**Kick-off: power distribution box for the wafer inspection system**

Our inspection tool needs one box that takes the mains feed and gives protected AC and DC to the robot, stage, lamps and computer. Today nothing lets the tool's emergency-off (EMO) switches cut all of them together. We need 60 a year, at a middle price.

**Power**
- Feed: 200 V single phase, 20 A, keyed M30 inlet.
- Outputs, on keyed M20 sockets: two at 200 V (6 A together), two at 100 V (12 A together), two at 24 V (5 A each), one at 12 V (10 A), one at 5 V (16 A). No plug may fit another voltage's socket.
- The tool's EMO switches form two channels on a 4-pole M20 socket, at 30 V or less. Any open switch must cut every output. One welded contact must not prevent that, and must block a restart.
- The box must lock off.

**Place**
- The service bay leaves 660 mm width, 430 mm depth without plugs, and 600 mm height. It is open above.
- The tool's bracket takes four M4 screws at the rear, 124 mm apart, 30 mm above the floor.
- Clean room, 5 to 40 °C, continuous full load, wiped with alcohol. Nothing may flake. If it overheats, it must cut its outputs.

**Handling**
- At most 55 kg. Two people lift it; the lifting points must hold three times its weight.
- One person slides it in the bay with at most 120 N.
- Switchgear and DC supplies must be reachable from the front.

**Safety**
- IP20. Earth resistance to any panel under 0.1 ohm. Insulation holds 1,500 V for 60 s.

The maker is a sheet-metal and panel-building shop. It has no budget for dedicated press tools, and two fitters build each box by hand.

**Design reasoning**

## What the feed, the bay and the hands ask

The feed sets the current budget. At the brief's loads the 200 V outlets take 6 A, the 100 V pair 12 × 100 / 200 = 6 A, four DC supplies 1.5 A each, and the controls 0.6 A. That is 18.6 A of 20 A.

The hard load cases are lifting by the sides, with a heavy transformer on the floor, and sliding. At the 55 kg limit, three times the weight is 1,620 N, or 810 N a side. I size each side for 930 N.

## Fitting it into the bay

1. **Two rows of switchgear, one above the other.** The rail devices add up to 40 units of 18 mm, or 720 mm. One row would not fit a 660 mm bay. Split, they take 306 mm and 414 mm, on 450 mm rails 130 mm apart.

2. **Transformer on the floor, DC supplies on a deck above it.** The 17 kg transformer keeps the weight low. Supplies beside it on the floor would fit, but would stand behind the outlets and the lower row, out of reach from the front. On a deck at 385 mm their terminals lie above the upper row, whose devices end at 382.5 mm, so a screwdriver passes over.

3. **Controls and sockets on two front panels.** The upper panel comes off for service. The lower one holds the inlet and nine sockets and stays wired. Only the upper row and the main breaker show through windows, with 1.5 mm round their noses.

## A case that carries and doesn't flake

4. **1.52 mm DC01 steel, bent and nickel plated.** Paint could chip, and would insulate the joints. Plated laps conduct, so the cover and rear panel, which carry no mains part, are bonded by their screws. Every other panel has its own earth wire.

5. **Sheet thickness follows from lifting.** With 930 N at a grip's tip, 32 mm out, the wall takes 29.8 Nm between the deck screws and the cover, 160 mm apart. That gives 186 N × 61 mm = 11.3 Nm at the grip's screw line. Over 260 mm of sheet less four nut holes this is about 125 MPa, against 140 MPa yield. Sheet of 1.2 mm would reach about 200 MPa.

6. **Two hat-section stiffeners under the transformer**, in 1.9 mm steel. They carry it towards the base's 50 mm front and rear flanges. They are screwed on after plating, so no lap traps bath liquid.

7. **Grips for lifting, handles for sliding.** Each wall has a 260 mm aluminium ledge, long enough for two hands. It slopes down 17° outward, which keeps fingers from slipping off. Two 5 mm stainless handles on the front panel are for pulling and pushing. They sit low, with their middle 249 mm above the floor. With a foot caught on the bay's edge, a push at 447 mm, near the top of the panel, would tip the box at an estimated 150 N. At the handles it takes 150 × 447 / 249 = 269 N, over twice the 120 N allowed for sliding.

8. **Hard acetal feet.** At a friction of 0.2 the box slides at 47 × 9.81 × 0.2 = 92 N. Rubber at about 0.6 would need 277 N.

## Cutting every output, even with a welded contact

9. **Two contactors in series** feed all outlets. With one, a single weld would defeat the stop. A two-channel safety relay at 24 V drives one coil from each of its contacts. The start button lies in series with both mirror contacts, so a weld blocks the restart.

10. **Clean order of the mains path.** A lockable 25 A main breaker stands over the inlet, with the surge protector and line filter next to it, so unfiltered mains enters no loom. A 2 A breaker ahead of the contactors feeds the control supply and the white lamp.

11. **Transformer of 1.5 kVA**, giving 15 A at 100 V. Its inrush, estimated at 300 A, would trip its 10 A breaker, so a limiter holds it to 23 A.

12. **An earth bar with 18 ways**, one for each earth wire. Loosening one never opens another.

## Moving the heat out

13. **Four 60 mm fans in the cover.** I estimate 230 W of loss and 48 m³/h of air. The rise is 230 / (1.2 × 1,005 × 48 / 3,600) = 14 K. Natural draught over the 0.4 m height gives at most about 0.6 m/s, and would need some 22,000 mm² of slots above live parts.

14. **Inlets larger than outlets.** Low in the walls, 36 slots of 50 × 5 mm give 9,000 mm². The cover's 104 slots of 15 × 3 mm give 4,680 mm².

15. **A 60 °C thermostat under the cover** and one of 130 °C in the transformer open the safety relay's supply. So does pulling the fan plug. In a 40 °C room the air reaches about 54 °C, which leaves 6 K, less the thermostat's tolerance, still to be taken from its data sheet.

## How each family is made, at 60 a year

- **Base, walls, cover, rear and front panels, deck:** turret punch, press brake, nickel. Standard tools suit the volume. They ask for one inside bend radius (1.52 mm), bend reliefs and repeated slots. Hole patterns lie across bends, so M4 screws get 5.5 mm holes.
- **Connector panel, rail carriers, stiffeners, fan bracket:** laser, press brake, nickel. The laser cuts the keyed holes without a special punch.
- **Handles:** bent rod, tapped at both ends, polished. The inside bend radius is one rod diameter.
- **Grips:** sawn from an extruded profile, drilled, countersunk, anodised. One constant section, whose die has to be priced.
- **Earth bar:** sawn from copper stock, drilled, tapped, tinned.
- **Interlock board:** etched and soldered. Its four headers have 2, 6, 8 and 10 poles, so no plug fits another's.
- **Bought:** transformer, four supplies, all rail devices, fans, receptacles, feet, tie mounts, screws, pressed nuts and studs.

## Building it with two fitters

1. Press nuts and studs into the base. Fit feet, stiffeners, cable posts, earth bar and transformer.
2. Build the deck with supplies and board, and both carriers with their switchgear. Screw them between the walls, which already have their grips.
3. Lower this frame into the base, with 0.5 mm of play a side. Screw it from below.
4. Wire with front, rear and top open. AC runs down the right wall, DC down the left.
5. Fit the connector panel with its sockets, and wire it.
6. Build the cover with fans, bracket and thermostat. Clip its tether on, lay it in place and screw the fan plug on from the open front. Then screw the cover down.
7. Fit the rear panel. Bond the front panel and fit it. Test.

## Verdict on each target

| Target | Verdict |
|---|---|
| 660 × 430 × 600 mm | Met: 593 over the grips, 388 from handles to rear screw heads, 540 to the cover's screw heads |
| 55 kg | Met: about 47 kg (transformer 17, sheet 21, supplies and switchgear 7, rest 2), plus an estimated 1.4 kg of wire |
| Lifting at three times the weight | To be tested; by calculation the wall sees about 125 MPa at 930 N a side |
| Slide at 120 N | 92 N by calculation, 95 N with the wire; to be tested on the bay floor |
| Outputs | By rating: 100 V 15 A, 24 V 6.25 A each, 12 V 12.5 A, 5 V 20 A; the supplies' derating at 54 °C must be checked. With 200 V 6 A the feed keeps 1.4 A, before the transformer's loss, which isn't worked out yet |
| No plug fits another voltage | Met: pole count or key differs |
| EMO at 30 V or less, every output cut, weld blocks restart | 24 V; met by circuit, to be tested |
| Lock-off | Met: the padlock goes in only with the main toggle off |
| 40 °C at full load, cut-off on overheating | 54 °C estimated; to be tested |
| No flaking, alcohol | No paint on the case; the plating's hold is to be tested; alcohol doesn't harm nickel, stainless steel, PA6 or acetal |
| Front access | Met, with the front panel off |
| Tool bracket | Met: four M4 nuts at 30 mm height, 124 mm apart |
| IP20 | Met: the air slots are 5 mm wide at most and the window gaps 1.5 mm, against 12.5 mm |
| 0.1 ohm; 1,500 V | To be tested, the 1,500 V with the surge protector disconnected, as its 275 V varistors would conduct; the buyer has to agree |
| Middle price | Not costed; bought units and shop hours need pricing |

**Trade-offs and open points**
- The inlet, its wires and the main breaker's lower terminals stay live under lock-out. They are shrouded or finger-safe, but a label must be added: pull the mains plug before opening.
- EMO leaves the control supply, fans and white lamp running. That lamp sits behind the 2 A breaker, so a dark lamp doesn't prove the box dead. The label must also call for a voltage test.
- With everything else at full rating, the 200 V outlets have only 20 − 7.5 − 6 − 0.6 = 5.9 A left.
- The handles leave 15.5 mm for fingers, which is tight in gloves. They must stand further out; the bay has 42 mm to spare.
- The 5 V line loses an estimated 0.09 V at 20 A.
- There is no cover switch; safety rests on screwed panels and covered terminals. The parts list must still ask for IP20 on every rail device that carries mains or 100 V; so far only the main breaker and line filter have it.

design.py (build123d, millimetres) builds the pieces and their assembly, and ends with product, the parts list, where each made piece names the folder of its shop programs. Its other words: bodies: what moves as one, the first standing still; joins: how the copies of a body hold; joints: a tree, each at 0 in the pose drawn; holds_by: the pair that keeps a setting, or hand, or load; cables: drawn only; order: each copy with the way it comes from, and how far; show: about six seconds of the product at work; in_place: wound, tied or threaded where it sits; yearly: how many are made in a year; spec: the ratings, loads, sizes and flows of such a product; harnesses: wires and cables with their ends, holds and runs, cut to length. Part 1 of 2:

FILE: design.py
"""Power distribution box of a wafer inspection system: 200 V in; 200 V, 100 V and DC out, behind an emergency-off chain."""
from collections import namedtuple
from math import acos, asin, cos, degrees, radians, sin, tan

from build123d import *


# Case. Every inside bend radius is one thickness.
T = 1.52                                # 16 gauge sheet
WIDTH, DEPTH, HEIGHT = 529, 364, 516    # over the walls, over the panels, without the feet
FOOT_D, FOOT_H, FOOT_X = 36, 20, 224
FOOT_Y, FOOT_SEAT = 150, 6
TOP = FOOT_H + HEIGHT
SIDE, FACE = WIDTH / 2, DEPTH / 2
FLANGE_Y = FACE - T                     # where the panels bear
RELIEF, PAST_BEND = 2, 1                # width of a bend relief, and its reach past the bend
LIP, LIP_PLAY, LIP_FOOT = 11, 0.5, 73   # the panels' side lips, and where the rear ones end
EAR_PLAY, COVER_PLAY, COVER_CORNER = 0.3, 1, 3   # COVER_PLAY: between its front fold and the front panel
REAR_FOLD, FRONT_FOLD = 479, 474        # lengths of the folds that lie between the walls' flanges
COVER_FOLD, PANEL_FOLD, WALL_FLANGE, BASE_FLANGE = 18, 14, 23, 50
SPLIT_Z, SPLIT_GAP = 160, 1                                        # between the two panels of the front
HAT_T, HAT_W, HAT_H, HAT_BRIM, HAT_L = 1.9, 30, 15, 18, 320        # floor stiffeners under the transformer

# Screw patterns of the case
EDGE_X = 255
COVER_YS = [69 * i for i in range(-2, 3)]
COLUMN_ZS = [59, 125, 224, 323, 422, 511]
SILL_XS = [-150, -50, 50, 150]
HEAD_XS, HEAD_Z = [-230, *SILL_XS, 230], TOP - 9
ANCHOR_XS, ANCHOR_Z = [-186, -62, 62, 186], 30
BRACKET_SCREWS = [(64, -83.5), (126, -83.5), (126, -108)]
FRONT_ZS = [*COLUMN_ZS[:2], 185, 331, 421, COLUMN_ZS[-1]]          # the pull handles stand between 185 and 331
SILL_YS, NUT_INSET = [-140, -50, 50, 140], 11
HAT_SCREWS = [(x, y) for x in (-25, 25) for y in (-140, 0, 140)]
CLEARANCE = {3: 4.5, 4: 5.5, 6: 7.5}                               # roomy: the patterns lie across bends
CLINCH = {3: (4.2, 6.3, 1.5), 4: (5.4, 7.9, 2), 6: (8.7, 11, 4)}   # hole, body, height
SEMS = {3: (8, 8, 0.5, 0.7, 5.5, 2), 4: (10, 10, 0.8, 1, 7, 2.6), 6: (16, 13, 1, 1.5, 10.5, 3.9)}  # length, washer d and t, spring washer, head d and h

# Air
FANS = [(-124, 42), (-25, 42), (122, 42), (-124, -42)]
FAN_SIZE, FAN_H, FAN_PITCH, FAN_HOLE, FAN_HUB, FAN_WASHER_T = 60, 25, 50, 3.4, 30, 0.5
SLOT, SLOT_PITCH, GRILLE, GRILLE_ENDS = (15, 3), (18, 6), (3, 6), (2, 2)
VENT, VENT_PITCH, INTAKE_Z, INTAKES = (50, 5), (60, 12), 125, (3, 6)
DECK_VENT_XS, DECK_VENTS = [-215, -62, 200], (1, 14)

# Two pull handles on the front panel, and a lifting grip on each wall
PULL_X, PULL_TOP, PULL_REACH, PULL_ROD, PULL_BEND = 252, 299, 18, 5, 7.5   # PULL_TOP: low, against tipping when a foot catches
PULL_SPAN, PULL_TAP, PULL_HOLE, PULL_SCREW, PULL_HEAD_ROOM = 100, 6, 3.4, 10, 10
FERRULE_D, FERRULE_T = 10, 2                                       # spreads a knock on the handle into the sheet
PULL_LEG = PULL_REACH - FERRULE_T
GRIP_Z, GRIP_REACH, GRIP_T, GRIP_SLOPE, GRIP_EDGE = 460, 32, 8, 17, 1   # GRIP_Z: where its upper face meets the wall
GRIP_L, GRIP_PLATE, GRIP_ABOVE, GRIP_BELOW, GRIP_ROOT = 260, 4, 10, 33, 2
GRIP_SCREWS = [(75 * (i - 1.5), -25) for i in range(4)]
GRIP_HOLE, GRIP_SINK, GRIP_SCREW = 4.5, 9, 10                      # ISO 10642 M4, flush under the fingers

# Inside
DECK_Y, DECK_Z, DECK_D, DECK_FLANGE, DECK_SCREW_YS = 58, 385, 220, 20, [-30, 58, 146]
SUPPLY_XS, SUPPLY_Y, SUPPLY, SUPPLY_PITCH, SUPPLY_TAP = [-148, -100, -25, 122], 60, (38, 199, 98), 150, 6   # 5, 12, 24 and 24 V
BOARD_AT, BOARD, BOARD_LIFT, BOARD_HOLE = (48, 5), (100, 80, 1.6), 10, 3.2
BOARD_HOLES = [(x, y) for x in (-45, 0, 45) for y in (-22, 35)]
HEADERS, HEADER_Y, PIN_PITCH = [(-42.5, 2), (-32, 6), (-11.5, 8), (15, 10)], -33, 2.5   # JST XH: first pin, and poles; no two are alike
PIN_XS = [[x + PIN_PITCH * i for i in range(poles)] for x, poles in HEADERS]
RAIL_ZS, RAIL_Y, RAIL_L, RAIL_SCREW_XS = [340, 210], -122, 450, [-200, 0, 200]          # a driver passes over the upper row to the supplies
RAIL_W, RAIL_H, RAIL_HAT, RAIL_T = 35, 7.5, 27, 1                  # EN 60715 top-hat rail
CARRIER_H, CARRIER_FLANGE, CARRIER_PITCH, WINDOW_PLAY = 50, 20, 24, 3
UNIT, MODULE_H, SHOULDER, NOSE_H, NOSE, LOW_NOSE, STOP_W = 18, 85, 44, 45, 62, 55, 10   # DIN 43880 modular devices
TOGGLE_R, TOGGLE_T, TOGGLE_SUNK, BUTTON_D, BUTTON_STROKE = 8, 4, 5, 12, 3
TOGGLE_SWING = degrees(acos(TOGGLE_SUNK / TOGGLE_R) - asin(TOGGLE_T / 2 / TOGGLE_R))
LOCK_R, LOCK_ANGLE, LOCK_HOLE = 13, 20, 5                          # the padlock's way is free only with the main toggle off
SOCKET_Z, INLET_X, INLET_D, OUTLET_D, KEY_FLAT = 115, 205, 30, 20, 1
OUTLET_XS = [150 - 45 * i for i in range(9)]
BRACKET_AT, BRACKET, BRACKET_DROP = (95, -97), (80, 46, 44), 26
THERMOSTAT_X, THERMOSTAT_D, THERMOSTAT_H, THERMOSTAT_PITCH, THERMOSTAT_EAR = -28, 15, 12, 24, 0.5
TAB, TAB_PITCH = (0.5, 4.8, 6.5), 9                                # the thermostat's IEC 61210 tabs
PLUG_D, PLUG_END, PLUG_THREAD, GLAND_D, GLAND_AT, GLAND_REACH = 24, 34, 9.5, 13, 26, 24   # the angled fan plug
TETHER_BY_SOCKET, TETHER_AT, TETHER_HOLE, CLIP, CLIP_WIRE = (29, -10), (230, -38), 5, (30, 12), 1.5
BAR_AT, BAR, BAR_STUD_PITCH, BAR_HOLE = (170, -60), (134, 25.4, 6.35), 116, 6
BAR_WAYS = [(11 * i, y) for y in (-6, 6) for i in range(4, -5, -1)]                     # one for each earth wire, clear of the carriers above
EARTH_STUD_AT, STUD_D, STUD_L, NUT_H, WASHER_T = (170, 20), 5, 25, 4.7, 1
LUG_T = 0.8                             # a ring lug lies under each bar screw and each earth stud's washer
WALL_STUD_AT, LOWER_STUD_AT, FRONT_STUD_AT = (-125, 120), (178, 85), (200, 470)

# Where the looms lie: across the case on the carriers, the deck and the floor; upward behind the carriers and on the walls
RUN_Y, DECK_EDGE = RAIL_Y + RAIL_H + NUT_INSET, DECK_Y - DECK_D / 2
TRUNK_Y, TRUNK_ZS, RISERS = -72, [*RAIL_ZS, 110], {"feed": -63, "supply": -27, "control": 72, "standby": 108}
OUTLET_RUN_Y, EARTH_RUN_Y, FAN_RUN_Y, FAN_LEAD_X, FRONT_BOND_X = -125, -45, -10, 160, 216
LEAD, FINE_LEAD = 21, 13                # from a terminal to the first corner of a power wire, and of a control wire
CRADLE, TIE_SLOT, STEM_D, POST_H, PAD, MOUNT_HOLE = (10, 14, 6), (5.2, 2), 10, 25, (19, 19, 1.5), 4.8
MOUNT_H = {"Tie mount": CRADLE[2], "Tie pad": CRADLE[2], "Tie standoff": POST_H, "Tie post": POST_H}
PUSH_IN = ("Tie mount", "Tie standoff")

# Transformer, a catalogue unit of 1.5 kVA on EI 168 laminations
VOLTS = 200
CORE, CORE_Y, CORE_LIFT, COIL, STRIP = (90, 168, 140), 60, 7, (137, 103, 76), (88, 26, 20)
FRAME_T, FRAME_FOOT, HAT_X, FRAME_PITCH = 3, 34, 66, 130

RIGHT, LEFT, BACK, FORE, UP, DOWN = (1, 0, 0), (-1, 0, 0), (0, 1, 0), (0, -1, 0), (0, 0, 1), (0, 0, -1)
ON, UNDER = (Align.CENTER, Align.CENTER, Align.MIN), (Align.CENTER, Align.CENTER, Align.MAX)
ABOVE, BELOW = 1, -1
FLIP = Rot(180, 0, 0)


def seat(at, out, x=None):
    """A place whose z axis points along out."""
    return Location(Plane(at, x_dir=x, z_dir=out))


# Places. A sheet piece has its outer face on z = 0 and its flanges toward +z.
FLOOR = FOOT_H + T
WALL_H, FRONT_H, LOWER_H = TOP - T - FLOOR, TOP - SPLIT_Z - SPLIT_GAP, SPLIT_Z - FOOT_H
WALLS = {-1: "Left wall-1", 1: "Right wall-1"}
PLACE = {
    "Base-1": Pos(0, 0, FOOT_H),
    "Top cover-1": seat((0, 0, TOP), DOWN, RIGHT),
    "Rear panel-1": seat((0, FACE, TOP - HEIGHT / 2), FORE, RIGHT),
    "Front panel-1": seat((0, -FACE, TOP - FRONT_H / 2), BACK, LEFT),
    "Connector panel-1": seat((0, -FACE, FOOT_H + LOWER_H / 2), BACK, LEFT),
    "Deck-1": seat((0, DECK_Y, DECK_Z), DOWN, RIGHT),
    "Fan bracket-1": seat((*BRACKET_AT, TOP - T), DOWN, RIGHT),
    **{wall: seat((s * SIDE, 0, FLOOR + WALL_H / 2), (-s, 0, 0), (0, -s, 0)) for s, wall in WALLS.items()},
    **{f"Rail carrier-{i}": seat((0, RAIL_Y + RAIL_H, z), BACK, LEFT) for i, z in enumerate(RAIL_ZS, 1)},
    **{f"Stiffener-{i}": seat((s * HAT_X, 0, FLOOR + HAT_H), DOWN, RIGHT) for i, s in enumerate(WALLS, 1)},
}
TRANSFORMER = Pos(0, CORE_Y, FLOOR + HAT_H)
GRIPS = [seat((s * SIDE, 0, GRIP_Z), (s, 0, 0), (0, s, 0)) for s in WALLS]
PULLS = [seat((s * PULL_X, -FACE, PULL_TOP - PULL_SPAN / 2), FORE, UP) for s in WALLS]
PULL_SEATS = [p * Pos(s * PULL_SPAN / 2, 0, -T) * FLIP for p in PULLS for s in (-1, 1)]
FEET = [Pos(sx * FOOT_X, sy * FOOT_Y, FOOT_H) for sx in (-1, 1) for sy in (-1, 1)]
FAN_PLACES = [Pos(x, y, TOP - T) for x, y in FANS]
FAN_SEATS = [Pos(x, y, TOP) * p for x, y in FANS for p in GridLocations(FAN_PITCH, FAN_PITCH, 2, 2)]
SUPPLIES = [Pos(x, SUPPLY_Y, DECK_Z) for x in SUPPLY_XS]
BOARD_PLACE = Pos(*BOARD_AT, DECK_Z - T + BOARD_LIFT)
STANDOFFS = [Pos(*BOARD_AT, DECK_Z - T) * Pos(p) for p in BOARD_HOLES]
RAILS = [seat((0, RAIL_Y, z), FORE, RIGHT) for z in RAIL_ZS]
INLET = seat((INLET_X, -FACE, SOCKET_Z), FORE, RIGHT)
OUTLETS = [seat((x, -FACE, SOCKET_Z), FORE, RIGHT) for x in OUTLET_XS]
FAN_SOCKET = seat((BRACKET_AT[0], BRACKET_AT[1] - BRACKET[1] / 2, TOP - T - BRACKET_DROP), FORE, RIGHT)
THERMOSTAT = FAN_SOCKET * Pos(THERMOSTAT_X, 0, -T) * FLIP
BAR_PLACE = Pos(*BAR_AT, FLOOR + NUT_H)
# Earth studs. The rear panel and the cover carry no mains part, and are bonded by their 22 and 16 screws.
EARTHED = {"Base-1": Pos(*EARTH_STUD_AT, FOOT_H),
           **{wall: seat((s * SIDE, *WALL_STUD_AT), (-s, 0, 0), (0, 0, s)) for s, wall in WALLS.items()},
           **{copy: seat((x, -FACE, z), BACK, UP) for copy, (x, z) in (("Connector panel-1", LOWER_STUD_AT), ("Front panel-1", FRONT_STUD_AT))}}
BAR_STUDS = [Pos(*BAR_AT, FOOT_H) * Pos(s * BAR_STUD_PITCH / 2, 0) for s in (-1, 1)]
STUDS, STUD_HOSTS = [*BAR_STUDS, *EARTHED.values()], ["Base-1"] * len(BAR_STUDS) + [*EARTHED]
STUD_NUMBER = {host: i for i, host in enumerate(STUD_HOSTS, 1)}
TETHER_EYES = [FAN_SOCKET * Pos(*TETHER_BY_SOCKET), Pos(*TETHER_AT, DECK_Z)]
CLIP_PLACE = TETHER_EYES[0] * Pos(0, (CLIP_WIRE + 0.5 - TETHER_HOLE - CLIP[0]) / 2, -T / 2) * Rot(0, 90, 0)

# Tie points. A push-in barb would stand out of the case, so walls and floor take screwed posts, and the cover adhesive pads.
Tie = namedtuple("Tie", "piece host place lift")


def lane(name, piece, host, origin, out, along, stations):
    """Tie points in a line, numbered in turn. stations: {distance from the origin: how far the loom's middle lies above the cradle}"""
    return {f"{name} {i}": Tie(piece, host, seat(origin, out, along) * Pos(s, 0), lift) for i, (s, lift) in enumerate(stations.items(), 1)}


def flange_lane(name, piece, row, s, stations):
    return lane(name, piece, f"Rail carrier-{row}", (0, RUN_Y, RAIL_ZS[row - 1] + s * CARRIER_H / 2), (0, 0, s), RIGHT, stations)


def riser(name, lifts):
    """A post on the back of each carrier, the upper one first."""
    return {f"{name} riser {i}": Tie("Tie post", f"Rail carrier-{i}", seat((RISERS[name], RAIL_Y + RAIL_H + T, z), BACK, UP), lift)
            for i, (z, lift) in enumerate(zip(RAIL_ZS, lifts), 1)}


def hats(name, y, lifts):
    """A mount on each floor stiffener, the left one first."""
    return {f"{name} hat {i}": Tie("Tie mount", f"Stiffener-{i}", Pos(s * HAT_X, y, FLOOR + HAT_H), lift) for i, (s, lift) in enumerate(zip(WALLS, lifts), 1)}


TIES = {
    **flange_lane("dc run", "Tie mount", 1, ABOVE, {108: 1.5, 27: 1.5, -36: 2.5, -117: 3.5, -162: 4.5}),
    **flange_lane("ac run", "Tie standoff", 1, BELOW, {-108: 1.5, -54: 4.5, 36: 4.5, 90: 5, 180: 5}),
    **flange_lane("upper run", "Tie mount", 2, ABOVE, {27: 2.5, -36: 2.5, -117: 2, -162: 1.5}),
    **flange_lane("lower run", "Tie mount", 2, BELOW, {36: 1.5, -36: 1.5, -108: 1.5, -144: 1}),
    **riser("feed", (4, 4)), **riser("supply", (4, 3)), **riser("control", (2.5, 2)), **riser("standby", (2.5, 2.5)),
    **lane("front bond", "Tie mount", "Rail carrier-1", (FRONT_BOND_X, 0, RAIL_ZS[0] + CARRIER_H / 2), UP, BACK, {RUN_Y: 2.5}),
    **lane("supply run", "Tie mount", "Deck-1", (0, DECK_EDGE, DECK_Z - NUT_INSET), FORE, RIGHT, {-120: 2, -72: 4, 18: 2, 106: 2}),
    **lane("board", "Tie mount", "Deck-1", (0, DECK_EDGE + NUT_INSET, DECK_Z), UP, RIGHT, {54: 3}),
    **lane("fan lead", "Tie mount", "Deck-1", (FAN_LEAD_X, 0, DECK_Z), UP, BACK, {-15: 3}),
    **lane("ac trunk", "Tie post", WALLS[1], (SIDE - T, TRUNK_Y, 0), LEFT, UP, dict(zip(TRUNK_ZS, (2.5, 5.5, 5.5)))),
    **lane("dc trunk", "Tie post", WALLS[-1], (T - SIDE, TRUNK_Y, 0), RIGHT, UP, dict.fromkeys(TRUNK_ZS, 4.5)),
    **lane("ac floor", "Tie post", "Base-1", (0, OUTLET_RUN_Y, FLOOR), UP, RIGHT, {177: 5.5, 128: 5.5}),
    **lane("dc floor", "Tie post", "Base-1", (0, OUTLET_RUN_Y, FLOOR), UP, RIGHT, {-187: 4.5, -142: 3.5}),
    **lane("earth run", "Tie post", "Base-1", (0, EARTH_RUN_Y, FLOOR), UP, RIGHT, {0: 4.5, -200: 2.5}),
    **hats("outlet", OUTLET_RUN_Y, (1.5, 2.5)), **hats("earth", EARTH_RUN_Y, (2.5, 4.5)),
    **lane("fan run", "Tie pad", "Top cover-1", (0, FAN_RUN_Y, TOP - T), DOWN, RIGHT, {-50: 1, 45: 1.5}),
    **lane("fan drop", "Tie pad", "Top cover-1", (BRACKET_AT[0], 0, TOP - T), DOWN, BACK, {-45: 2}),
}
MOUNTS = {piece: [name for name, tie in TIES.items() if tie.piece == piece] for piece in MOUNT_H}
MOUNT_COPY = {name: f"{piece}-{i}" for piece, names in MOUNTS.items() for i, name in enumerate(names, 1)}

# Rail devices from right to left: width in units, and terminals a side.
# The branches feed the two 200 V outlets, the 24 V supplies, the 12 and 5 V supplies, and the 100 V outlets.
# Main breaker, surge protector and filter stand side by side over the inlet, so that unfiltered mains meets no other wire.
# The limiter holds the transformer's inrush of about 300 A under its breaker's trip.
Device = namedtuple("Device", "place width ways")
ROWS = [{"Power lamp-1": (1, 2), "Control breaker-1": (2, 2), "Transformer breaker-1": (2, 2), **{f"Branch breaker-{i}": (2, 2) for i in range(1, 6)},
         "Run lamp-1": (1, 2), "Start switch-1": (1, 2)},
        {"Main breaker-1": (3, 2), "Surge protector-1": (2, 2), "Line filter-1": (4, 3), "Contactor-1": (3, 4), "Contactor-2": (3, 4),
         "Inrush limiter-1": (2, 2), "Control supply-1": (3, 2), "Safety relay-1": (3, 6)}]
ROW_W = [UNIT * sum(units for units, _ in row.values()) for row in ROWS]
DEVICES, END_STOPS = {}, []
for rail, row, row_w in zip(RAILS, ROWS, ROW_W):
    END_STOPS += [rail * Pos(s * (row_w + STOP_W) / 2, 0) for s in (1, -1)]
    edge = row_w / 2
    for name, (units, ways) in row.items():
        DEVICES[name] = Device(rail * Pos(edge - units * UNIT / 2, 0), units * UNIT, ways)
        edge -= units * UNIT
BREAKERS = [name for name in DEVICES if "breaker" in name]
TOGGLE_AXES = {name: DEVICES[name].place * Pos(0, 0, NOSE - TOGGLE_SUNK) for name in BREAKERS}

# The screws with captive washers, apart from the pull handles': what each holds, what it goes into, and how deep its clinch nut lies (0: a tapped hole)
Screw = namedtuple("Screw", "size seat holds into grip")


def screws(size, holds, into, out, points, grip=2 * T, place=Pos()):
    return [Screw(size, place * seat(p, out), holds, into, grip) for p in points]


SCREWS = [
    *screws(3, "Rear panel-1", "Top cover-1", BACK, [(x, FACE, HEAD_Z) for x in HEAD_XS]),
    *screws(3, "Rear panel-1", "Base-1", BACK, [(x, FACE, COLUMN_ZS[0]) for x in SILL_XS]),
    *screws(3, "Connector panel-1", "Base-1", FORE, [(x, -FACE, COLUMN_ZS[0]) for x in SILL_XS]),
    *screws(3, "Top cover-1", "Fan bracket-1", UP, [(x, y, TOP) for x, y in BRACKET_SCREWS]),
    *screws(3, "Interlock board-1", None, UP, [(x, y, BOARD[2]) for x, y in BOARD_HOLES], 0, BOARD_PLACE),
    *screws(3, "Thermostat-1", "Fan bracket-1", UP, [(0, s * THERMOSTAT_PITCH / 2, THERMOSTAT_EAR) for s in (-1, 1)], THERMOSTAT_EAR + T, THERMOSTAT),
    *screws(4, "Earth bar-1", None, UP, [(x, y, BAR[2] + LUG_T) for x, y in BAR_WAYS], 0, BAR_PLACE),
    *screws(3, "Deck-1", None, DOWN, [(x, SUPPLY_Y + s * SUPPLY_PITCH / 2, DECK_Z - T) for x in SUPPLY_XS for s in (-1, 1)], 0),
    *[Screw(6, foot * Pos(0, 0, -FOOT_SEAT) * FLIP, "Foot", "Base-1", FOOT_SEAT + T) for foot in FEET],
    *[Screw(4, tie.place * Pos(0, 0, -T - RAIL_T * ("carrier" in tie.host)) * FLIP, tie.host, tie.piece, 0) for tie in TIES.values() if tie.piece == "Tie post"],
]
FLUSH = []
for i, (s, wall) in enumerate(WALLS.items(), 1):
    out = (s, 0, 0)
    SCREWS += [
        *screws(4, "Top cover-1", wall, UP, [(s * EDGE_X, y, TOP) for y in COVER_YS]),
        *screws(3, "Rear panel-1", wall, BACK, [(s * EDGE_X, FACE, z) for z in COLUMN_ZS]),
        *screws(3, "Front panel-1", wall, FORE, [(s * EDGE_X, -FACE, z) for z in FRONT_ZS if z > SPLIT_Z]),
        *screws(3, "Connector panel-1", wall, FORE, [(s * EDGE_X, -FACE, z) for z in FRONT_ZS if z < SPLIT_Z]),
        *screws(4, "Base-1", wall, DOWN, [(s * EDGE_X, y, FOOT_H) for y in SILL_YS]),
        *screws(4, "Base-1", f"Stiffener-{i}", DOWN, [(s * HAT_X + x, y, FOOT_H) for x, y in HAT_SCREWS], T + HAT_T),
        *screws(4, wall, "Deck-1", out, [(s * SIDE, y, DECK_Z - NUT_INSET) for y in DECK_SCREW_YS]),
        *screws(4, f"Rail-{i}", f"Rail carrier-{i}", UP, [(x, 0, RAIL_T - RAIL_H) for x in RAIL_SCREW_XS], RAIL_T + T, RAILS[i - 1]),
        *screws(6, "Transformer-1", f"Stiffener-{i}", UP, [(s * HAT_X, y / 2, FRAME_T) for y in (-FRAME_PITCH, FRAME_PITCH)], FRAME_T + HAT_T, TRANSFORMER),
    ]
    FLUSH += screws(4, f"Lifting grip-{i}", wall, UP, [(x, y, GRIP_PLATE) for x, y in GRIP_SCREWS], GRIP_PLATE + T, GRIPS[i - 1])
    for k, z in enumerate(RAIL_ZS, 1):
        SCREWS += screws(4, wall, f"Rail carrier-{k}", out, [(s * SIDE, RUN_Y, z + dz / 2) for dz in (-CARRIER_PITCH, CARRIER_PITCH)])
ANCHORS = screws(4, "Rear panel-1", "Base-1", BACK, [(x, FACE, ANCHOR_Z) for x in ANCHOR_XS])   # M4, for the tool frame's anchor bracket
NUTS = [s._replace(seat=s.seat * Pos(0, 0, -s.grip) * FLIP) for s in SCREWS + FLUSH + ANCHORS if s.grip]


# Sheet-metal features
def fold(x, y, way, length, height, relief=RELIEF):
    """Turns an edge up, between two reliefs. x, y: the middle of the flange's outer face, which looks toward the angle way."""
    root, edge = 2 * T + PAST_BEND, Pos(x, y) * Rot(0, 0, way)
    with Locations(edge):
        Box(2 * root, length + 2 * relief, T, align=ON, mode=Mode.SUBTRACT)
    with BuildSketch() as section:
        Polygon((-root, 0), (0, 0), (0, height), (-T, height), (-T, T), (-root, T), align=None)
        fillet(section.vertices().sort_by_distance((0, 0))[0], 2 * T)
        fillet(section.vertices().sort_by_distance((-T, T))[0], T)
    extrude(edge * Rot(90, 0, 0) * section.sketch, length / 2, both=True)


def pan(width, depth, flange):
    """A sheet with all four edges turned up and open corners."""
    corner = 2 * T + PAST_BEND
    Box(width, depth, T, align=ON)
    for s in (-1, 1):
        fold(s * width / 2, 0, 90 - 90 * s, depth - 2 * corner, flange, relief=corner)
        fold(0, s * depth / 2, 90 * s, width - 2 * corner, flange, relief=corner)


def pierce(copy, places, d):
    """Round holes at places of the product."""
    with Locations(*[PLACE[copy].inverse() * p for p in places]):
        Cylinder(d / 2, 10, mode=Mode.SUBTRACT)


def screw_holes(copy):
    """Clearance holes for the screws that hold a piece, and holes for its clinch nuts, earth studs and push-in tie mounts."""
    for tie in TIES.values():
        if tie.host[:-2] == copy[:-2] and tie.piece in PUSH_IN:
            pierce(tie.host, [tie.place], MOUNT_HOLE)
    if copy in EARTHED:
        pierce(copy, [p for p, host in zip(STUDS, STUD_HOSTS) if host == copy], STUD_D)
    for size in SEMS:
        for places, d in (([s.seat for s in SCREWS + ANCHORS if (s.holds, s.size) == (copy, size)], CLEARANCE[size]),
                          ([n.seat for n in NUTS if (n.into, n.size) == (copy, size)], CLINCH[size][0])):
            if places:
                pierce(copy, places, d)


def slots(copy, place, size, pitch, count):
    with Locations(PLACE[copy].inverse() * place), GridLocations(*pitch, *count):
        Box(*size, 10, mode=Mode.SUBTRACT)


def keyed_holes(copy, places, d):
    """Holes with a flat, which keeps a receptacle from turning."""
    with BuildSketch() as hole:
        Circle(d / 2 + 0.25)
        split(bisect_by=Plane.XZ.offset(d / 2 - KEY_FLAT + 0.25), keep=Keep.BOTTOM)
    for place in places:
        extrude(PLACE[copy].inverse() * place * hole.sketch, -T, mode=Mode.SUBTRACT)


def lips(y, length):
    for s in (-1, 1):
        fold(s * (SIDE + LIP_PLAY + T), y, 90 - 90 * s, length, LIP)


# Made pieces
def make_top_cover():
    with BuildPart() as cover:
        with BuildSketch():
            RectangleRounded(WIDTH, 2 * (FLANGE_Y - EAR_PLAY), COVER_CORNER)
        extrude(amount=T)
        fold(0, -FLANGE_Y, -90, REAR_FOLD, COVER_FOLD)
        fold(0, FLANGE_Y - COVER_PLAY, 90, FRONT_FOLD, COVER_FOLD)
        for fan in FAN_PLACES:
            slots("Top cover-1", fan, SLOT, SLOT_PITCH, GRILLE)
            for s in (-1, 1):
                slots("Top cover-1", fan * Pos(0, s * (GRILLE[1] + GRILLE_ENDS[1]) / 2 * SLOT_PITCH[1]), SLOT, SLOT_PITCH, GRILLE_ENDS)
        pierce("Top cover-1", FAN_SEATS, FAN_HOLE)
        screw_holes("Top cover-1")
    return cover.part


def make_rear_panel():
    with BuildPart() as panel:
        Box(WIDTH, HEIGHT, T, align=ON)
        lips((LIP_FOOT - FOOT_H) / 2, TOP - LIP_FOOT)
        screw_holes("Rear panel-1")
    return panel.part


def make_front_panel():
    with BuildPart() as panel:
        Box(WIDTH, FRONT_H, T, align=ON)
        lips(0, FRONT_H)
        fold(0, -FRONT_H / 2, -90, FRONT_FOLD, PANEL_FOLD)
        for place, width in ((RAILS[0], ROW_W[0]), DEVICES["Main breaker-1"][:2]):             # windows for the DIN 43880 noses
            with Locations(PLACE["Front panel-1"].inverse() * place * Pos(0, 0, NOSE)):
                Box(width + WINDOW_PLAY, NOSE_H + WINDOW_PLAY, 10, mode=Mode.SUBTRACT)
        pierce("Front panel-1", PULL_SEATS, PULL_HOLE)
        screw_holes("Front panel-1")
    return panel.part


def make_connector_panel():
    with BuildPart() as panel:
        Box(WIDTH, LOWER_H, T, align=ON)
        fold(0, LOWER_H / 2, 90, FRONT_FOLD, PANEL_FOLD)
        keyed_holes("Connector panel-1", [INLET], INLET_D)
        keyed_holes("Connector panel-1", OUTLETS, OUTLET_D)
        screw_holes("Connector panel-1")
    return panel.part


def make_wall(side):  # stands on its lower flange
    copy = WALLS[side]
    with BuildPart() as wall:
        pan(2 * FLANGE_Y, WALL_H, WALL_FLANGE)
        slots(copy, seat((side * SIDE, CORE_Y, INTAKE_Z), RIGHT, BACK), VENT, VENT_PITCH, INTAKES)
        pierce(copy, [p for p in PULL_SEATS if p.position.X * side > 0], PULL_HEAD_ROOM)
        screw_holes(copy)
    return wall.part


def make_left_wall():
    return make_wall(-1)


def make_right_wall():
    return make_wall(1)


def make_base():
    length = 2 * (FLANGE_Y - EAR_PLAY)
    with BuildPart() as base:
        Box(WIDTH, length, T, align=ON)
        for s in (-1, 1):
            fold(s * (SIDE + LIP_PLAY + T), 0, 90 - 90 * s, length, BASE_FLANGE)
            fold(0, s * FLANGE_Y, 90 * s, REAR_FOLD, BASE_FLANGE)
        screw_holes("Base-1")
    return base.part


def make_stiffener():  # hat section, screwed down by both brims
    t, x, brim = HAT_T, HAT_W / 2, HAT_W / 2 + HAT_BRIM
    with BuildPart() as hat:
        with BuildSketch(Plane.XZ) as section:
            Polygon((0, 0), (x, 0), (x, HAT_H - t), (brim, HAT_H - t), (brim, HAT_H), (x - t, HAT_H), (x - t, t), (0, t), align=None)
            for corner, r in (((x, 0), 2 * t), ((x - t, HAT_H), 2 * t), ((x - t, t), t), ((x, HAT_H - t), t)):
                fillet(section.vertices().sort_by_distance(corner)[0], r)
            mirror(about=Plane.YZ)
        extrude(amount=HAT_L / 2, both=True)
        screw_holes("Stiffener-1")
    return hat.part


def make_deck():
    with BuildPart() as deck:
        pan(WIDTH - 2 * T, DECK_D, DECK_FLANGE)
        for x in DECK_VENT_XS:
            slots("Deck-1", Pos(x, DECK_Y, DECK_Z), VENT, VENT_PITCH, DECK_VENTS)
        pierce("Deck-1", STANDOFFS, CLINCH[3][0])
        pierce("Deck-1", TETHER_EYES[1:], TETHER_HOLE)
        screw_holes("Deck-1")
    return deck.part


def make_rail_carrier():
    with BuildPart() as carrier:
        pan(WIDTH - 2 * T, CARRIER_H, CARRIER_FLANGE)
        screw_holes("Rail carrier-1")
    return carrier.part


def make_fan_bracket():
    with BuildPart() as bracket:
        Box(*BRACKET[:2], T, align=ON)
        fold(0, BRACKET[1] / 2, 90, BRACKET[0], BRACKET[2])
        keyed_holes("Fan bracket-1", [FAN_SOCKET], OUTLET_D)
        pierce("Fan bracket-1", TETHER_EYES[:1], TETHER_HOLE)
        screw_holes("Fan bracket-1")
    return bracket.part


def make_pull_handle():
    x = PULL_SPAN / 2
    with BuildPart() as handle:
        with BuildLine(Plane.XZ) as path:
            FilletPolyline((-x, 0), (-x, PULL_LEG), (x, PULL_LEG), (x, 0), radius=PULL_BEND)
        with BuildSketch(), Locations((-x, 0)):
            Circle(PULL_ROD / 2)
        sweep(path=path.line)
        with GridLocations(PULL_SPAN, 0, 2, 1):
            Cylinder(1.5, PULL_TAP, align=ON, mode=Mode.SUBTRACT)                              # M3
    return handle.part


def grip_section():
    """The grip's corners (up, out, radius): a ledge that slopes down, so that fingers don't slip off it, on a wall plate."""
    slope = radians(GRIP_SLOPE)
    root, tip = -GRIP_PLATE * tan(slope), -GRIP_REACH * tan(slope)
    return [(GRIP_ABOVE, 0, GRIP_EDGE), (GRIP_ABOVE, GRIP_PLATE, GRIP_EDGE), (root, GRIP_PLATE, GRIP_ROOT), (tip, GRIP_REACH, GRIP_EDGE),
            (tip - GRIP_T * cos(slope), GRIP_REACH - GRIP_T * sin(slope), GRIP_EDGE), (root - GRIP_T / cos(slope), GRIP_PLATE, GRIP_ROOT),
            (-GRIP_BELOW, GRIP_PLATE, GRIP_EDGE), (-GRIP_BELOW, 0, GRIP_EDGE)]


def make_lifting_grip():
    with BuildPart() as grip:
        with BuildSketch(Plane.YZ) as section:
            Polygon(*[corner[:2] for corner in grip_section()], align=None)
            for *corner, radius in grip_section():
                fillet(section.vertices().sort_by_distance(corner)[0], radius)
        extrude(amount=GRIP_L / 2, both=True)
        with Locations(*[(x, y, GRIP_PLATE) for x, y in GRIP_SCREWS]):
            CounterSinkHole(GRIP_HOLE / 2, GRIP_SINK / 2, counter_sink_angle=90)
    return grip.part


def make_earth_bar():
    with BuildPart() as bar:
        Box(*BAR, align=ON)
        with Locations(*[(x, y, BAR[2]) for x, y in BAR_WAYS]):
            Hole(2)                                                                            # M4
        with Locations((0, 0, BAR[2])), GridLocations(BAR_STUD_PITCH, 0, 2, 1):
            Hole(BAR_HOLE / 2)
    return bar.part


def make_interlock_board():
    with BuildPart() as board:
        with BuildSketch():
            Rectangle(*BOARD[:2])
            with Locations(*BOARD_HOLES):
                Circle(BOARD_HOLE / 2, mode=Mode.SUBTRACT)
        extrude(amount=BOARD[2])
    return board.part


# Bought pieces, with their insides left out
def pan_head(z, d, h):
    with BuildSketch(Plane.XZ) as half:
        Polygon((0, z), (d / 2, z), (d / 2, z + h), (0, z + h), align=None)
        fillet(half.vertices().sort_by_distance((d, z + h))[0], 0.6 * h)
    revolve(half.sketch, Axis.Z)
    with Locations((0, 0, z + h)), PolarLocations(0, 2, 0, 180):
        Box(0.55 * d, 0.13 * d, 0.7 * h, align=UNDER, mode=Mode.SUBTRACT)


def shank(size, length):
    return length - sum(SEMS[size][2:4])


def make_sems(size, length):
    _, washer_d, washer_t, spring_t, head_d, head_h = SEMS[size]
    with BuildPart() as screw:
        Cylinder(size / 2, shank(size, length), align=UNDER)
        Cylinder(washer_d / 2, washer_t, align=ON)
        Cylinder(head_d / 2 - 0.2, washer_t + spring_t, align=ON)
        pan_head(washer_t + spring_t, head_d, head_h)
    return screw.part


def make_pan_screw(length):  # M3
    with BuildPart() as screw:
        Cylinder(1.5, length, align=UNDER)
        pan_head(0, 5.6, 2.4)
    return screw.part


def make_grip_screw():  # M4
    with BuildPart() as screw:
        Cylinder(2, GRIP_SCREW, align=UNDER)
        Cone(2, GRIP_SINK / 2, GRIP_SINK / 2 - 2, align=UNDER)
        with BuildSketch():
            RegularPolygon(1.25, 6, major_radius=False)
        extrude(amount=-1.5, mode=Mode.SUBTRACT)
    return screw.part


def make_round(bore, *steps):
    """Washers, pins, studs and round nuts: steps of (diameter, from, to) along z."""
    with BuildPart() as piece:
        for d, low, high in steps:
            with Locations((0, 0, low)):
                Cylinder(d / 2, high - low, align=ON)
        if bore:
            Hole(bore / 2)
    return piece.part


def make_nut(d, flats, height, collar=0):
    with BuildPart() as nut:
        with BuildSketch():
            RegularPolygon(flats / 2, 6, major_radius=False)
        extrude(amount=height)
        Cylinder(0.47 * flats, height + collar, align=ON)
        Hole(d / 2)
    return nut.part


def make_foot():
    with BuildPart() as foot:
        Cone(FOOT_D / 2 - 1, FOOT_D / 2, FOOT_H, align=UNDER)
        fillet(foot.edges().sort_by(Axis.Z)[0], 3)
        with Locations(Pos(0, 0, -FOOT_H) * FLIP):
            CounterBoreHole(3.3, 8, FOOT_H - FOOT_SEAT)
    return foot.part


def make_fan():  # hangs under z = 0, and blows upward
    with BuildPart() as frame:
        with BuildSketch():
            RectangleRounded(FAN_SIZE, FAN_SIZE, 4)
            Circle(FAN_SIZE / 2 - 1, mode=Mode.SUBTRACT)
            with GridLocations(FAN_PITCH, FAN_PITCH, 2, 2):
                Circle(2, mode=Mode.SUBTRACT)
        extrude(amount=-FAN_H)
        with BuildSketch():
            Circle(FAN_HUB / 2)
            with PolarLocations(FAN_SIZE / 3 + 2, 4, 45):
                Rectangle(FAN_SIZE / 3, 3)
        extrude(amount=-3)
        Cylinder(4, FAN_H - 7, align=UNDER)
    return frame.part


def make_fan_rotor():
    with BuildPart() as rotor:
        with Locations((0, 0, -FAN_H / 2 - 1.5)):
            with PolarLocations(FAN_HUB / 2 + 4, 7):
                Box(15, 21, 1.2, rotation=(45, 0, 0))
            Cylinder(FAN_HUB / 2, FAN_H - 5)
        Cylinder(4.05, FAN_H - 6.9, align=UNDER, mode=Mode.SUBTRACT)
    return rotor.part


SUPPLY_TERMINALS = [(6, -SUPPLY[1] / 2 - 4, 22 + 12 * i) for i in range(5)]    # L, N, earth, minus, plus


def make_supply():
    with BuildPart() as supply:
        Box(*SUPPLY, align=ON)
        with Locations((0, 0, SUPPLY[2])), GridLocations(0, 14, 1, 12):
            Box(SUPPLY[0] - 12, 5, 2, align=UNDER, mode=Mode.SUBTRACT)
        with Locations((0, -SUPPLY[1] / 2, SUPPLY_TERMINALS[2][2])):
            Box(26, 12, 62)                                                                    # terminal cover
        with Locations(*SUPPLY_TERMINALS):
            Box(6, 6, 6, mode=Mode.SUBTRACT)                                                   # wire entries
            with Locations((-12, 0, 0)):
                Cylinder(3, 6, rotation=(90, 0, 0), mode=Mode.SUBTRACT)                        # terminal screws
        with GridLocations(0, SUPPLY_PITCH, 1, 2):
            Cylinder(1.5, SUPPLY_TAP, align=ON, mode=Mode.SUBTRACT)
    return supply.part


CORE_TOP = CORE_LIFT + CORE[2]
# From the right: thermostat twice, core and screen, the secondary's earth, primary twice, secondary twice
TRANSFORMER_TERMINALS = [(11 * (3.5 - i), 2 - CORE[1] / 2, CORE_TOP + STRIP[2] / 2) for i in range(8)]


def make_transformer():
    with BuildPart() as transformer:
        with Locations((0, 0, CORE_LIFT + CORE[2] / 2)):
            Box(*COIL)
            fillet(transformer.edges().filter_by(Axis.Z), 24)
            Box(*CORE)
        for thick, high in ((FRAME_T, CORE_TOP), (FRAME_FOOT, FRAME_T)):
            with GridLocations(CORE[0] + thick, 0, 2, 1):
                Box(thick, CORE[1], high, align=ON)                                            # frames and their feet
        with GridLocations(2 * HAT_X, FRAME_PITCH, 2, 2):
            Hole(CLEARANCE[6] / 2)
        with Locations((0, (STRIP[1] - CORE[1]) / 2, CORE_TOP)):
            Box(*STRIP, align=ON)
        with Locations(*TRANSFORMER_TERMINALS):
            Box(7, 6, 7, mode=Mode.SUBTRACT)                                                   # wire entries
            with Locations((0, 9, STRIP[2] / 2)):
                Hole(3, 5)                                                                     # terminal screws
    return transformer.part


def make_thermostat():
    with BuildPart() as thermostat:
        with BuildSketch():
            SlotCenterToCenter(THERMOSTAT_PITCH, 8, rotation=90)
            with GridLocations(0, THERMOSTAT_PITCH, 1, 2):
                Circle(2, mode=Mode.SUBTRACT)
        extrude(amount=THERMOSTAT_EAR)
        Cylinder(THERMOSTAT_D / 2, THERMOSTAT_H, align=ON)
        with Locations((0, 0, THERMOSTAT_H)), GridLocations(TAB_PITCH, 0, 2, 1):
            Box(*TAB, align=ON)
    return thermostat.part


def make_tether_clip():  # its gate is drawn shut, as one ring
    with BuildPart() as clip:
        with BuildSketch(mode=Mode.PRIVATE) as oval:
            SlotOverall(*CLIP, rotation=90)
        with BuildSketch(Plane.XZ), Locations((CLIP[1] / 2, 0)):
            Circle(CLIP_WIRE / 2)
        sweep(path=oval.wire())
    return clip.part


def make_rail():  # its lips lie under z = 0
    with BuildPart() as rail:
        with BuildSketch(Plane.YZ):
            Rectangle(RAIL_W, RAIL_T, align=(Align.CENTER, Align.MAX))
            Rectangle(RAIL_HAT, RAIL_H, align=(Align.CENTER, Align.MAX))
            Rectangle(RAIL_HAT - 2 * RAIL_T, RAIL_H - RAIL_T, align=(Align.CENTER, Align.MAX), mode=Mode.SUBTRACT)
        extrude(amount=RAIL_L / 2, both=True)
        with Locations(*[(x, 0) for x in (*RAIL_SCREW_XS, *RISERS.values())]):
            Hole(CLEARANCE[4] / 2)
    return rail.part


def rail_body(width, *steps):
    """A body that clips behind both lips of the rail: steps of (height, reach from the rail)."""
    for height, reach in steps:
        with Locations((0, 0, -4)):
            Box(width, height, reach + 4, align=ON)
    Box(width, RAIL_W, RAIL_T, align=UNDER, mode=Mode.SUBTRACT)
    Box(width, RAIL_W - 1.4, 4, align=UNDER, mode=Mode.SUBTRACT)


def way_xs(device):
    return [device.width * (0.5 - (i + 0.5) / device.ways) for i in range(device.ways)]


def make_device(name):
    device = DEVICES[name]
    with BuildPart() as body:
        rail_body(device.width, (MODULE_H, SHOULDER), (NOSE_H, NOSE if name in ROWS[0] or name in BREAKERS else LOW_NOSE))
        for s in (-1, 1):
            with Locations(*[(x, s * MODULE_H / 2, SHOULDER / 2) for x in way_xs(device)]):
                Box(7, 4, 7, mode=Mode.SUBTRACT)                                               # wire entries
            with Locations(*[(x, s * (MODULE_H / 2 - 9), SHOULDER) for x in way_xs(device)]):
                Hole(3, 5)                                                                     # terminal screws
        with Locations((0, 0, NOSE)):
            if name in BREAKERS:
                with Locations((0, 0, -TOGGLE_SUNK)):
                    Cylinder(TOGGLE_R, 24.2, rotation=(0, 90, 0), mode=Mode.SUBTRACT)
            elif "switch" in name:
                Hole(BUTTON_D / 2, 8)
            elif "lamp" in name:
                Hole(BUTTON_D / 2, 2)
            if "Main" in name:
                y, z = LOCK_R * sin(radians(LOCK_ANGLE)), LOCK_R * cos(radians(LOCK_ANGLE)) - TOGGLE_SUNK
                with Locations((0, y)), GridLocations(32, 0, 2, 1):
                    Box(3, 12, 13, align=ON)                                                   # padlock eyes
                with Locations((0, y, z)):
                    Cylinder(LOCK_HOLE / 2, device.width, rotation=(0, 90, 0), mode=Mode.SUBTRACT)
    return body.part


def make_toggle():
    with BuildPart() as toggle:
        Cylinder(TOGGLE_R - 0.1, 24, rotation=(0, 90, 0))
        Box(24, TOGGLE_T, 2 * TOGGLE_R + 1, align=ON)
    return toggle.part


def make_end_stop():
    with BuildPart() as stop:
        rail_body(STOP_W, (NOSE_H, 30))
    return stop.part


def contacts(d, poles):
    return [p.position for p in PolarLocations(d / 4, poles)]


BARREL, SHROUD = 14, 20                 # a receptacle's thread, and the insulator round its crimp contacts, behind the panel face


def make_receptacle(d, poles, pins=False):
    with BuildPart() as receptacle:
        Cylinder(d / 2, BARREL, align=UNDER)
        split(bisect_by=Plane.XZ.offset(d / 2 - KEY_FLAT), keep=Keep.BOTTOM)
        Cylinder(d / 2 - 1.5, SHROUD, align=UNDER)
        Cylinder(d / 2 + 4, 2.5, align=ON)
        Cylinder(d / 2, 12, align=ON)
        with Locations((0, 0, 12)):
            if pins:
                Hole(d / 2 - 2, 9)
        with Locations(*contacts(d, poles)):
            with Locations(Pos(0, 0, -SHROUD) * FLIP):
                Hole(min(2.4, d / 2 / poles), 5)                                               # wire entries
            with Locations((0, 0, 3)):
                Cylinder(d / 16, 9, align=ON, mode=Mode.ADD if pins else Mode.SUBTRACT)
    return receptacle.part


def make_fan_plug():  # its ring screws onto the socket; a gland grips the lead
    with BuildPart() as plug:
        with Locations((0, 0, PLUG_END)):
            Cylinder(PLUG_D / 2, PLUG_END - 2.5, align=UNDER)
        fillet(plug.edges().sort_by(Axis.Z)[-1], 1)
        with Locations((0, 0, 2.5)):
            Cylinder(OUTLET_D / 2, PLUG_THREAD, align=ON, mode=Mode.SUBTRACT)
        with Locations(seat((0, 0, GLAND_AT), FORE)):
            Cylinder(GLAND_D / 2, GLAND_REACH, align=ON)
    return plug.part


def make_tie_mount(piece):
    """A cradle with a slot for the tie, on a barb, an adhesive pad or an M4 insert. The loom lies along x."""
    with BuildPart() as mount:
        Cylinder(STEM_D / 2 - 0.5, MOUNT_H[piece], align=ON)
        with Locations((0, 0, MOUNT_H[piece])):
            Box(*CRADLE, align=UNDER)
            with Locations((0, 0, -CRADLE[2] / 2)):
                Box(TIE_SLOT[0], CRADLE[1], TIE_SLOT[1], mode=Mode.SUBTRACT)
        if piece == "Tie pad":
            Box(*PAD, align=ON)
        else:
            Cylinder(CRADLE[1] / 2 + 0.5, PAD[2], align=ON)
        if piece in PUSH_IN:
            Cylinder(MOUNT_HOLE / 2 - 0.1, HAT_T, align=UNDER)
            with Locations((0, 0, -HAT_T)):
                Cone(1.5, MOUNT_HOLE / 2 + 0.4, 5, align=UNDER)                                  # barb
        if piece == "Tie post":
            Cylinder(2, 10, align=ON, mode=Mode.SUBTRACT)
    return mount.part


if __name__ == "__main__":
    sems = {size: make_sems(size, SEMS[size][0]) for size in SEMS}
    clinch = {size: make_round(size, (hole, -0.9, 0), (d, 0, h)) for size, (hole, d, h) in CLINCH.items()}
    stiffener, carrier, grip_screw = make_stiffener(), make_rail_carrier(), make_grip_screw()
    pull, grip, foot, mounts = make_pull_handle(), make_lifting_grip(), make_foot(), {piece: make_tie_mount(piece) for piece in MOUNTS}
    fan, rotor, supply, rail, end_stop = make_fan(), make_fan_rotor(), make_supply(), make_rail(), make_end_stop()
    branch, contactor, toggle = make_device("Branch breaker-1"), make_device("Contactor-1"), make_toggle()
    ac_outlet, dc_outlet, jam_nut = make_receptacle(OUTLET_D, 3), make_receptacle(OUTLET_D, 2), make_nut(OUTLET_D, 26, 4)
    fan_screw, pull_screw, fan_nut = make_pan_screw(35), make_sems(3, PULL_SCREW), make_nut(3, 5.5, 2.4, 1.6)
    washer, nut, lock_nut = make_round(5.3, (10, 0, WASHER_T)), make_nut(STUD_D, 8, NUT_H), make_nut(STUD_D, 8, NUT_H, 1.5)
    stud, standoff, fan_washer = make_round(0, (STUD_D, 0, STUD_L)), make_round(3, (4.2, 0, BOARD_LIFT)), make_round(3.2, (7, 0, FAN_WASHER_T))
    lens, ferrule = make_round(0, (BUTTON_D, -2, 3)), make_round(3.2, (FERRULE_D, 0, FERRULE_T))
    at = {name: device.place for name, device in DEVICES.items()}
    on, off = Rot(-TOGGLE_SWING, 0, 0), Rot(TOGGLE_SWING, 0, 0)
    behind = Pos(0, 0, -T) * FLIP
    washers = [p * Pos(0, 0, T + NUT_H + (BAR[2] if i < 2 else LUG_T)) for i, p in enumerate(STUDS)]
    assembly = Compound(children=[
        PLACE["Base-1"] * make_base(),  # Base-1
        *[PLACE[f"Stiffener-{i}"] * stiffener for i in (1, 2)],  # Stiffener
        PLACE["Left wall-1"] * make_left_wall(),  # Left wall-1
        PLACE["Right wall-1"] * make_right_wall(),  # Right wall-1
        PLACE["Top cover-1"] * make_top_cover(),  # Top cover-1
        PLACE["Rear panel-1"] * make_rear_panel(),  # Rear panel-1
        PLACE["Front panel-1"] * make_front_panel(),  # Front panel-1
        PLACE["Connector panel-1"] * make_connector_panel(),  # Connector panel-1
        PLACE["Deck-1"] * make_deck(),  # Deck-1
        PLACE["Fan bracket-1"] * make_fan_bracket(),  # Fan bracket-1
        *[PLACE[f"Rail carrier-{i}"] * carrier for i in (1, 2)],  # Rail carrier
        *[p * foot for p in FEET],  # Foot
        *[p * Pos(0, 0, FERRULE_T) * pull for p in PULLS],  # Pull handle
        *[p * behind * ferrule for p in PULL_SEATS],  # Handle ferrule
        *[p * pull_screw for p in PULL_SEATS],  # Pull handle screw
        *[p * grip for p in GRIPS],  # Lifting grip
        *[s.seat * grip_screw for s in FLUSH],  # Grip screw
        *[p * fan for p in FAN_PLACES],  # Fan
        *[p * rotor for p in FAN_PLACES],  # Fan rotor
        *[p * fan_screw for p in FAN_SEATS],  # Fan screw
        *[p * Pos(0, 0, -T - FAN_H) * FLIP * fan_washer for p in FAN_SEATS],  # Fan washer

        *[p * Pos(0, 0, -T - FAN_H - FAN_WASHER_T) * FLIP * fan_nut for p in FAN_SEATS],  # Fan nut
        THERMOSTAT * make_thermostat(),  # Thermostat-1
        CLIP_PLACE * make_tether_clip(),  # Tether clip-1
        TRANSFORMER * make_transformer(),  # Transformer-1
        *[p * washer for p in washers],  # Washer
        *[p * Pos(0, 0, WASHER_T) * lock_nut for p in washers],  # Lock nut
        *[p * stud for p in STUDS],  # Earth stud
        *[p * Pos(0, 0, T) * nut for p in STUDS],  # Stud nut
        BAR_PLACE * make_earth_bar(),  # Earth bar-1
        SUPPLIES[0] * supply,  # 5 V supply-1
        SUPPLIES[1] * supply,  # 12 V supply-1
        *[p * supply for p in SUPPLIES[2:]],  # 24 V supply
        *[p * standoff for p in STANDOFFS],  # Standoff
        BOARD_PLACE * make_interlock_board(),  # Interlock board-1
        *[p * rail for p in RAILS],  # Rail
        *[p * end_stop for p in END_STOPS],  # End stop
        at["Main breaker-1"] * make_device("Main breaker-1"),  # Main breaker-1
        TOGGLE_AXES["Main breaker-1"] * off * toggle,  # Main toggle-1
        at["Control breaker-1"] * branch,  # Control breaker-1
        TOGGLE_AXES["Control breaker-1"] * on * toggle,  # Control toggle-1
        at["Transformer breaker-1"] * branch,  # Transformer breaker-1
        TOGGLE_AXES["Transformer breaker-1"] * on * toggle,  # Transformer toggle-1
        *[at[name] * branch for name in BREAKERS if "Branch" in name],  # Branch breaker
        *[TOGGLE_AXES[name] * on * toggle for name in BREAKERS if "Branch" in name],  # Branch toggle
        at["Power lamp-1"] * make_device("Power lamp-1"),  # Power lamp-1
        at["Power lamp-1"] * Pos(0, 0, NOSE) * lens,  # Power lamp lens-1
        at["Run lamp-1"] * make_device("Run lamp-1"),  # Run lamp-1
        at["Run lamp-1"] * Pos(0, 0, NOSE) * lens,  # Run lamp lens-1
        at["Start switch-1"] * make_device("Start switch-1"),  # Start switch-1
        at["Start switch-1"] * Pos(0, 0, NOSE) * make_round(0, (BUTTON_D - 0.2, BUTTON_STROKE - 8, 5)),  # Start button-1
        at["Surge protector-1"] * make_device("Surge protector-1"),  # Surge protector-1
        at["Line filter-1"] * make_device("Line filter-1"),  # Line filter-1
        at["Safety relay-1"] * make_device("Safety relay-1"),  # Safety relay-1
        *[at[f"Contactor-{i}"] * contactor for i in (1, 2)],  # Contactor
        at["Control supply-1"] * make_device("Control supply-1"),  # Control supply-1
        at["Inrush limiter-1"] * make_device("Inrush limiter-1"),  # Inrush limiter-1
        INLET * make_receptacle(INLET_D, 3, pins=True),  # Mains inlet-1
        INLET * behind * make_nut(INLET_D, 36, 5),  # Inlet nut-1
        *[p * ac_outlet for p in OUTLETS[:2]],  # 200 V outlet
        *[p * ac_outlet for p in OUTLETS[2:4]],  # 100 V outlet
        *[p * dc_outlet for p in OUTLETS[4:6]],  # 24 V outlet
        OUTLETS[6] * dc_outlet,  # 12 V outlet-1
        OUTLETS[7] * dc_outlet,  # 5 V outlet-1
        OUTLETS[8] * make_receptacle(OUTLET_D, 4),  # EMO socket-1
        FAN_SOCKET * make_receptacle(OUTLET_D, 10),  # Fan socket-1
        FAN_SOCKET * make_fan_plug(),  # Fan plug-1
        *[p * behind * jam_nut for p in OUTLETS + [FAN_SOCKET]],  # Jam nut
        *[TIES[name].place * mounts["Tie mount"] for name in MOUNTS["Tie mount"]],  # Tie mount
        *[TIES[name].place * mounts["Tie pad"] for name in MOUNTS["Tie pad"]],  # Tie pad
        *[TIES[name].place * mounts["Tie standoff"] for name in MOUNTS["Tie standoff"]],  # Tie standoff
        *[TIES[name].place * mounts["Tie post"] for name in MOUNTS["Tie post"]],  # Tie post
        *[s.seat * sems[3] for s in SCREWS if s.size == 3],  # M3 screw
        *[s.seat * sems[4] for s in SCREWS if s.size == 4],  # M4 screw
        *[s.seat * sems[6] for s in SCREWS if s.size == 6],  # M6 screw
        *[n.seat * clinch[3] for n in NUTS if n.size == 3],  # M3 clinch nut
        *[n.seat * clinch[4] for n in NUTS if n.size == 4],  # M4 clinch nut
        *[n.seat * clinch[6] for n in NUTS if n.size == 6],  # M6 clinch nut
    ])


def many(piece, count, first=1):
    return [f"{piece}-{i}" for i in range(first, first + count)]


def numbered(rows, kind):
    return [(f"M{size} {kind}-{i}", row) for size in SEMS for i, row in enumerate([r for r in rows if r.size == size], 1)]


def put(copies, way=UP, travel=40):
    return {"put": [copies] if isinstance(copies, str) else copies, "from": list(way), "travel": travel}


def led(copies, *path):
    """Copies that come into the open case: the moves from their place outward."""
    return {"put": copies, "path": path}


def along_axes(seats, travel):
    """One step for the screws, nuts or mounts of each direction."""
    ways = {}
    for name, place in seats:
        ways.setdefault(tuple(round(c) for c in Plane(place).z_dir), []).append(name)
    return [put(names, way, travel) for way, names in ways.items()]


def screwed(holds, into=any):
    return along_axes([(name, s.seat) for name, s in numbered(SCREWS, "screw") if s.holds == holds and into in (any, s.into)], 20)


def clinched(copy):
    return along_axes([(name, n.seat) for name, n in numbered(NUTS, "clinch nut") if n.into == copy], 10)


def locked(copy):
    """The washer and the lock nut that clamp an earth wire's lug. They come in from the rear."""
    return [led([f"{piece}-{STUD_NUMBER[copy]}"], Plane(EARTHED[copy]).z_dir * 60, (0, DEPTH, 0)) for piece in ("Washer", "Lock nut")]


def studded(copy):
    if copy not in EARTHED:
        return []
    inward = Plane(EARTHED[copy]).z_dir
    return [put(f"Earth stud-{STUD_NUMBER[copy]}", -inward), put(f"Stud nut-{STUD_NUMBER[copy]}", inward)]


def mounted(copy):
    """A piece's tie mounts, and the screws of its posts."""
    return along_axes([(MOUNT_COPY[name], tie.place) for name, tie in TIES.items() if tie.host == copy], 40) + screwed(copy, "Tie post")


def built(copy, steps, way=UP, travel=100):
    """A piece gets its clinch nuts, its earth stud and what it carries on the bench, and then goes in."""
    return [{"group": f"{copy} group", "steps": [{"put": [copy]}, *clinched(copy), *studded(copy), *steps]}, put(f"@{copy} group", way, travel)]


def wall_steps(i, s):
    out = (s, 0, 0)
    return built(WALLS[s], [put(f"Lifting grip-{i}", out), put(many("Grip screw", 4, 4 * i - 3), out), *mounted(WALLS[s])], out)


MOVING = {**{name: name.replace("breaker", "toggle") for name in BREAKERS},
          "Power lamp-1": "Power lamp lens-1", "Run lamp-1": "Run lamp lens-1", "Start switch-1": "Start button-1"}


def carrier_steps(i):
    devices = [put([name, MOVING[name]] if name in MOVING else name, FORE) for name in ROWS[i - 1]]
    return built(f"Rail carrier-{i}", [put(f"Rail-{i}", FORE), *screwed(f"Rail-{i}"), *mounted(f"Rail carrier-{i}"), put(f"End stop-{2 * i - 1}", RIGHT, RAIL_L),
                                       *devices, put(f"End stop-{2 * i}", LEFT, RAIL_L)], RIGHT)


def sheet(name):
    return {"folder": name.lower().replace(" ", "_"), "material": "steel DC01", "finish": "nickel"}


def made(name, material, finish):
    return sheet(name) | {"material": material, "finish": finish}


def unit(bought, finish, grams, material="PA6-GF30 V0", threads=()):
    return {"bought": bought, "finish": finish, "material": material, "grams": grams, "threads": list(threads)}


def thread(male, d, pitch, start, end):
    return {"male": male, "d": d, "pitch": pitch, "from": start, "to": end}
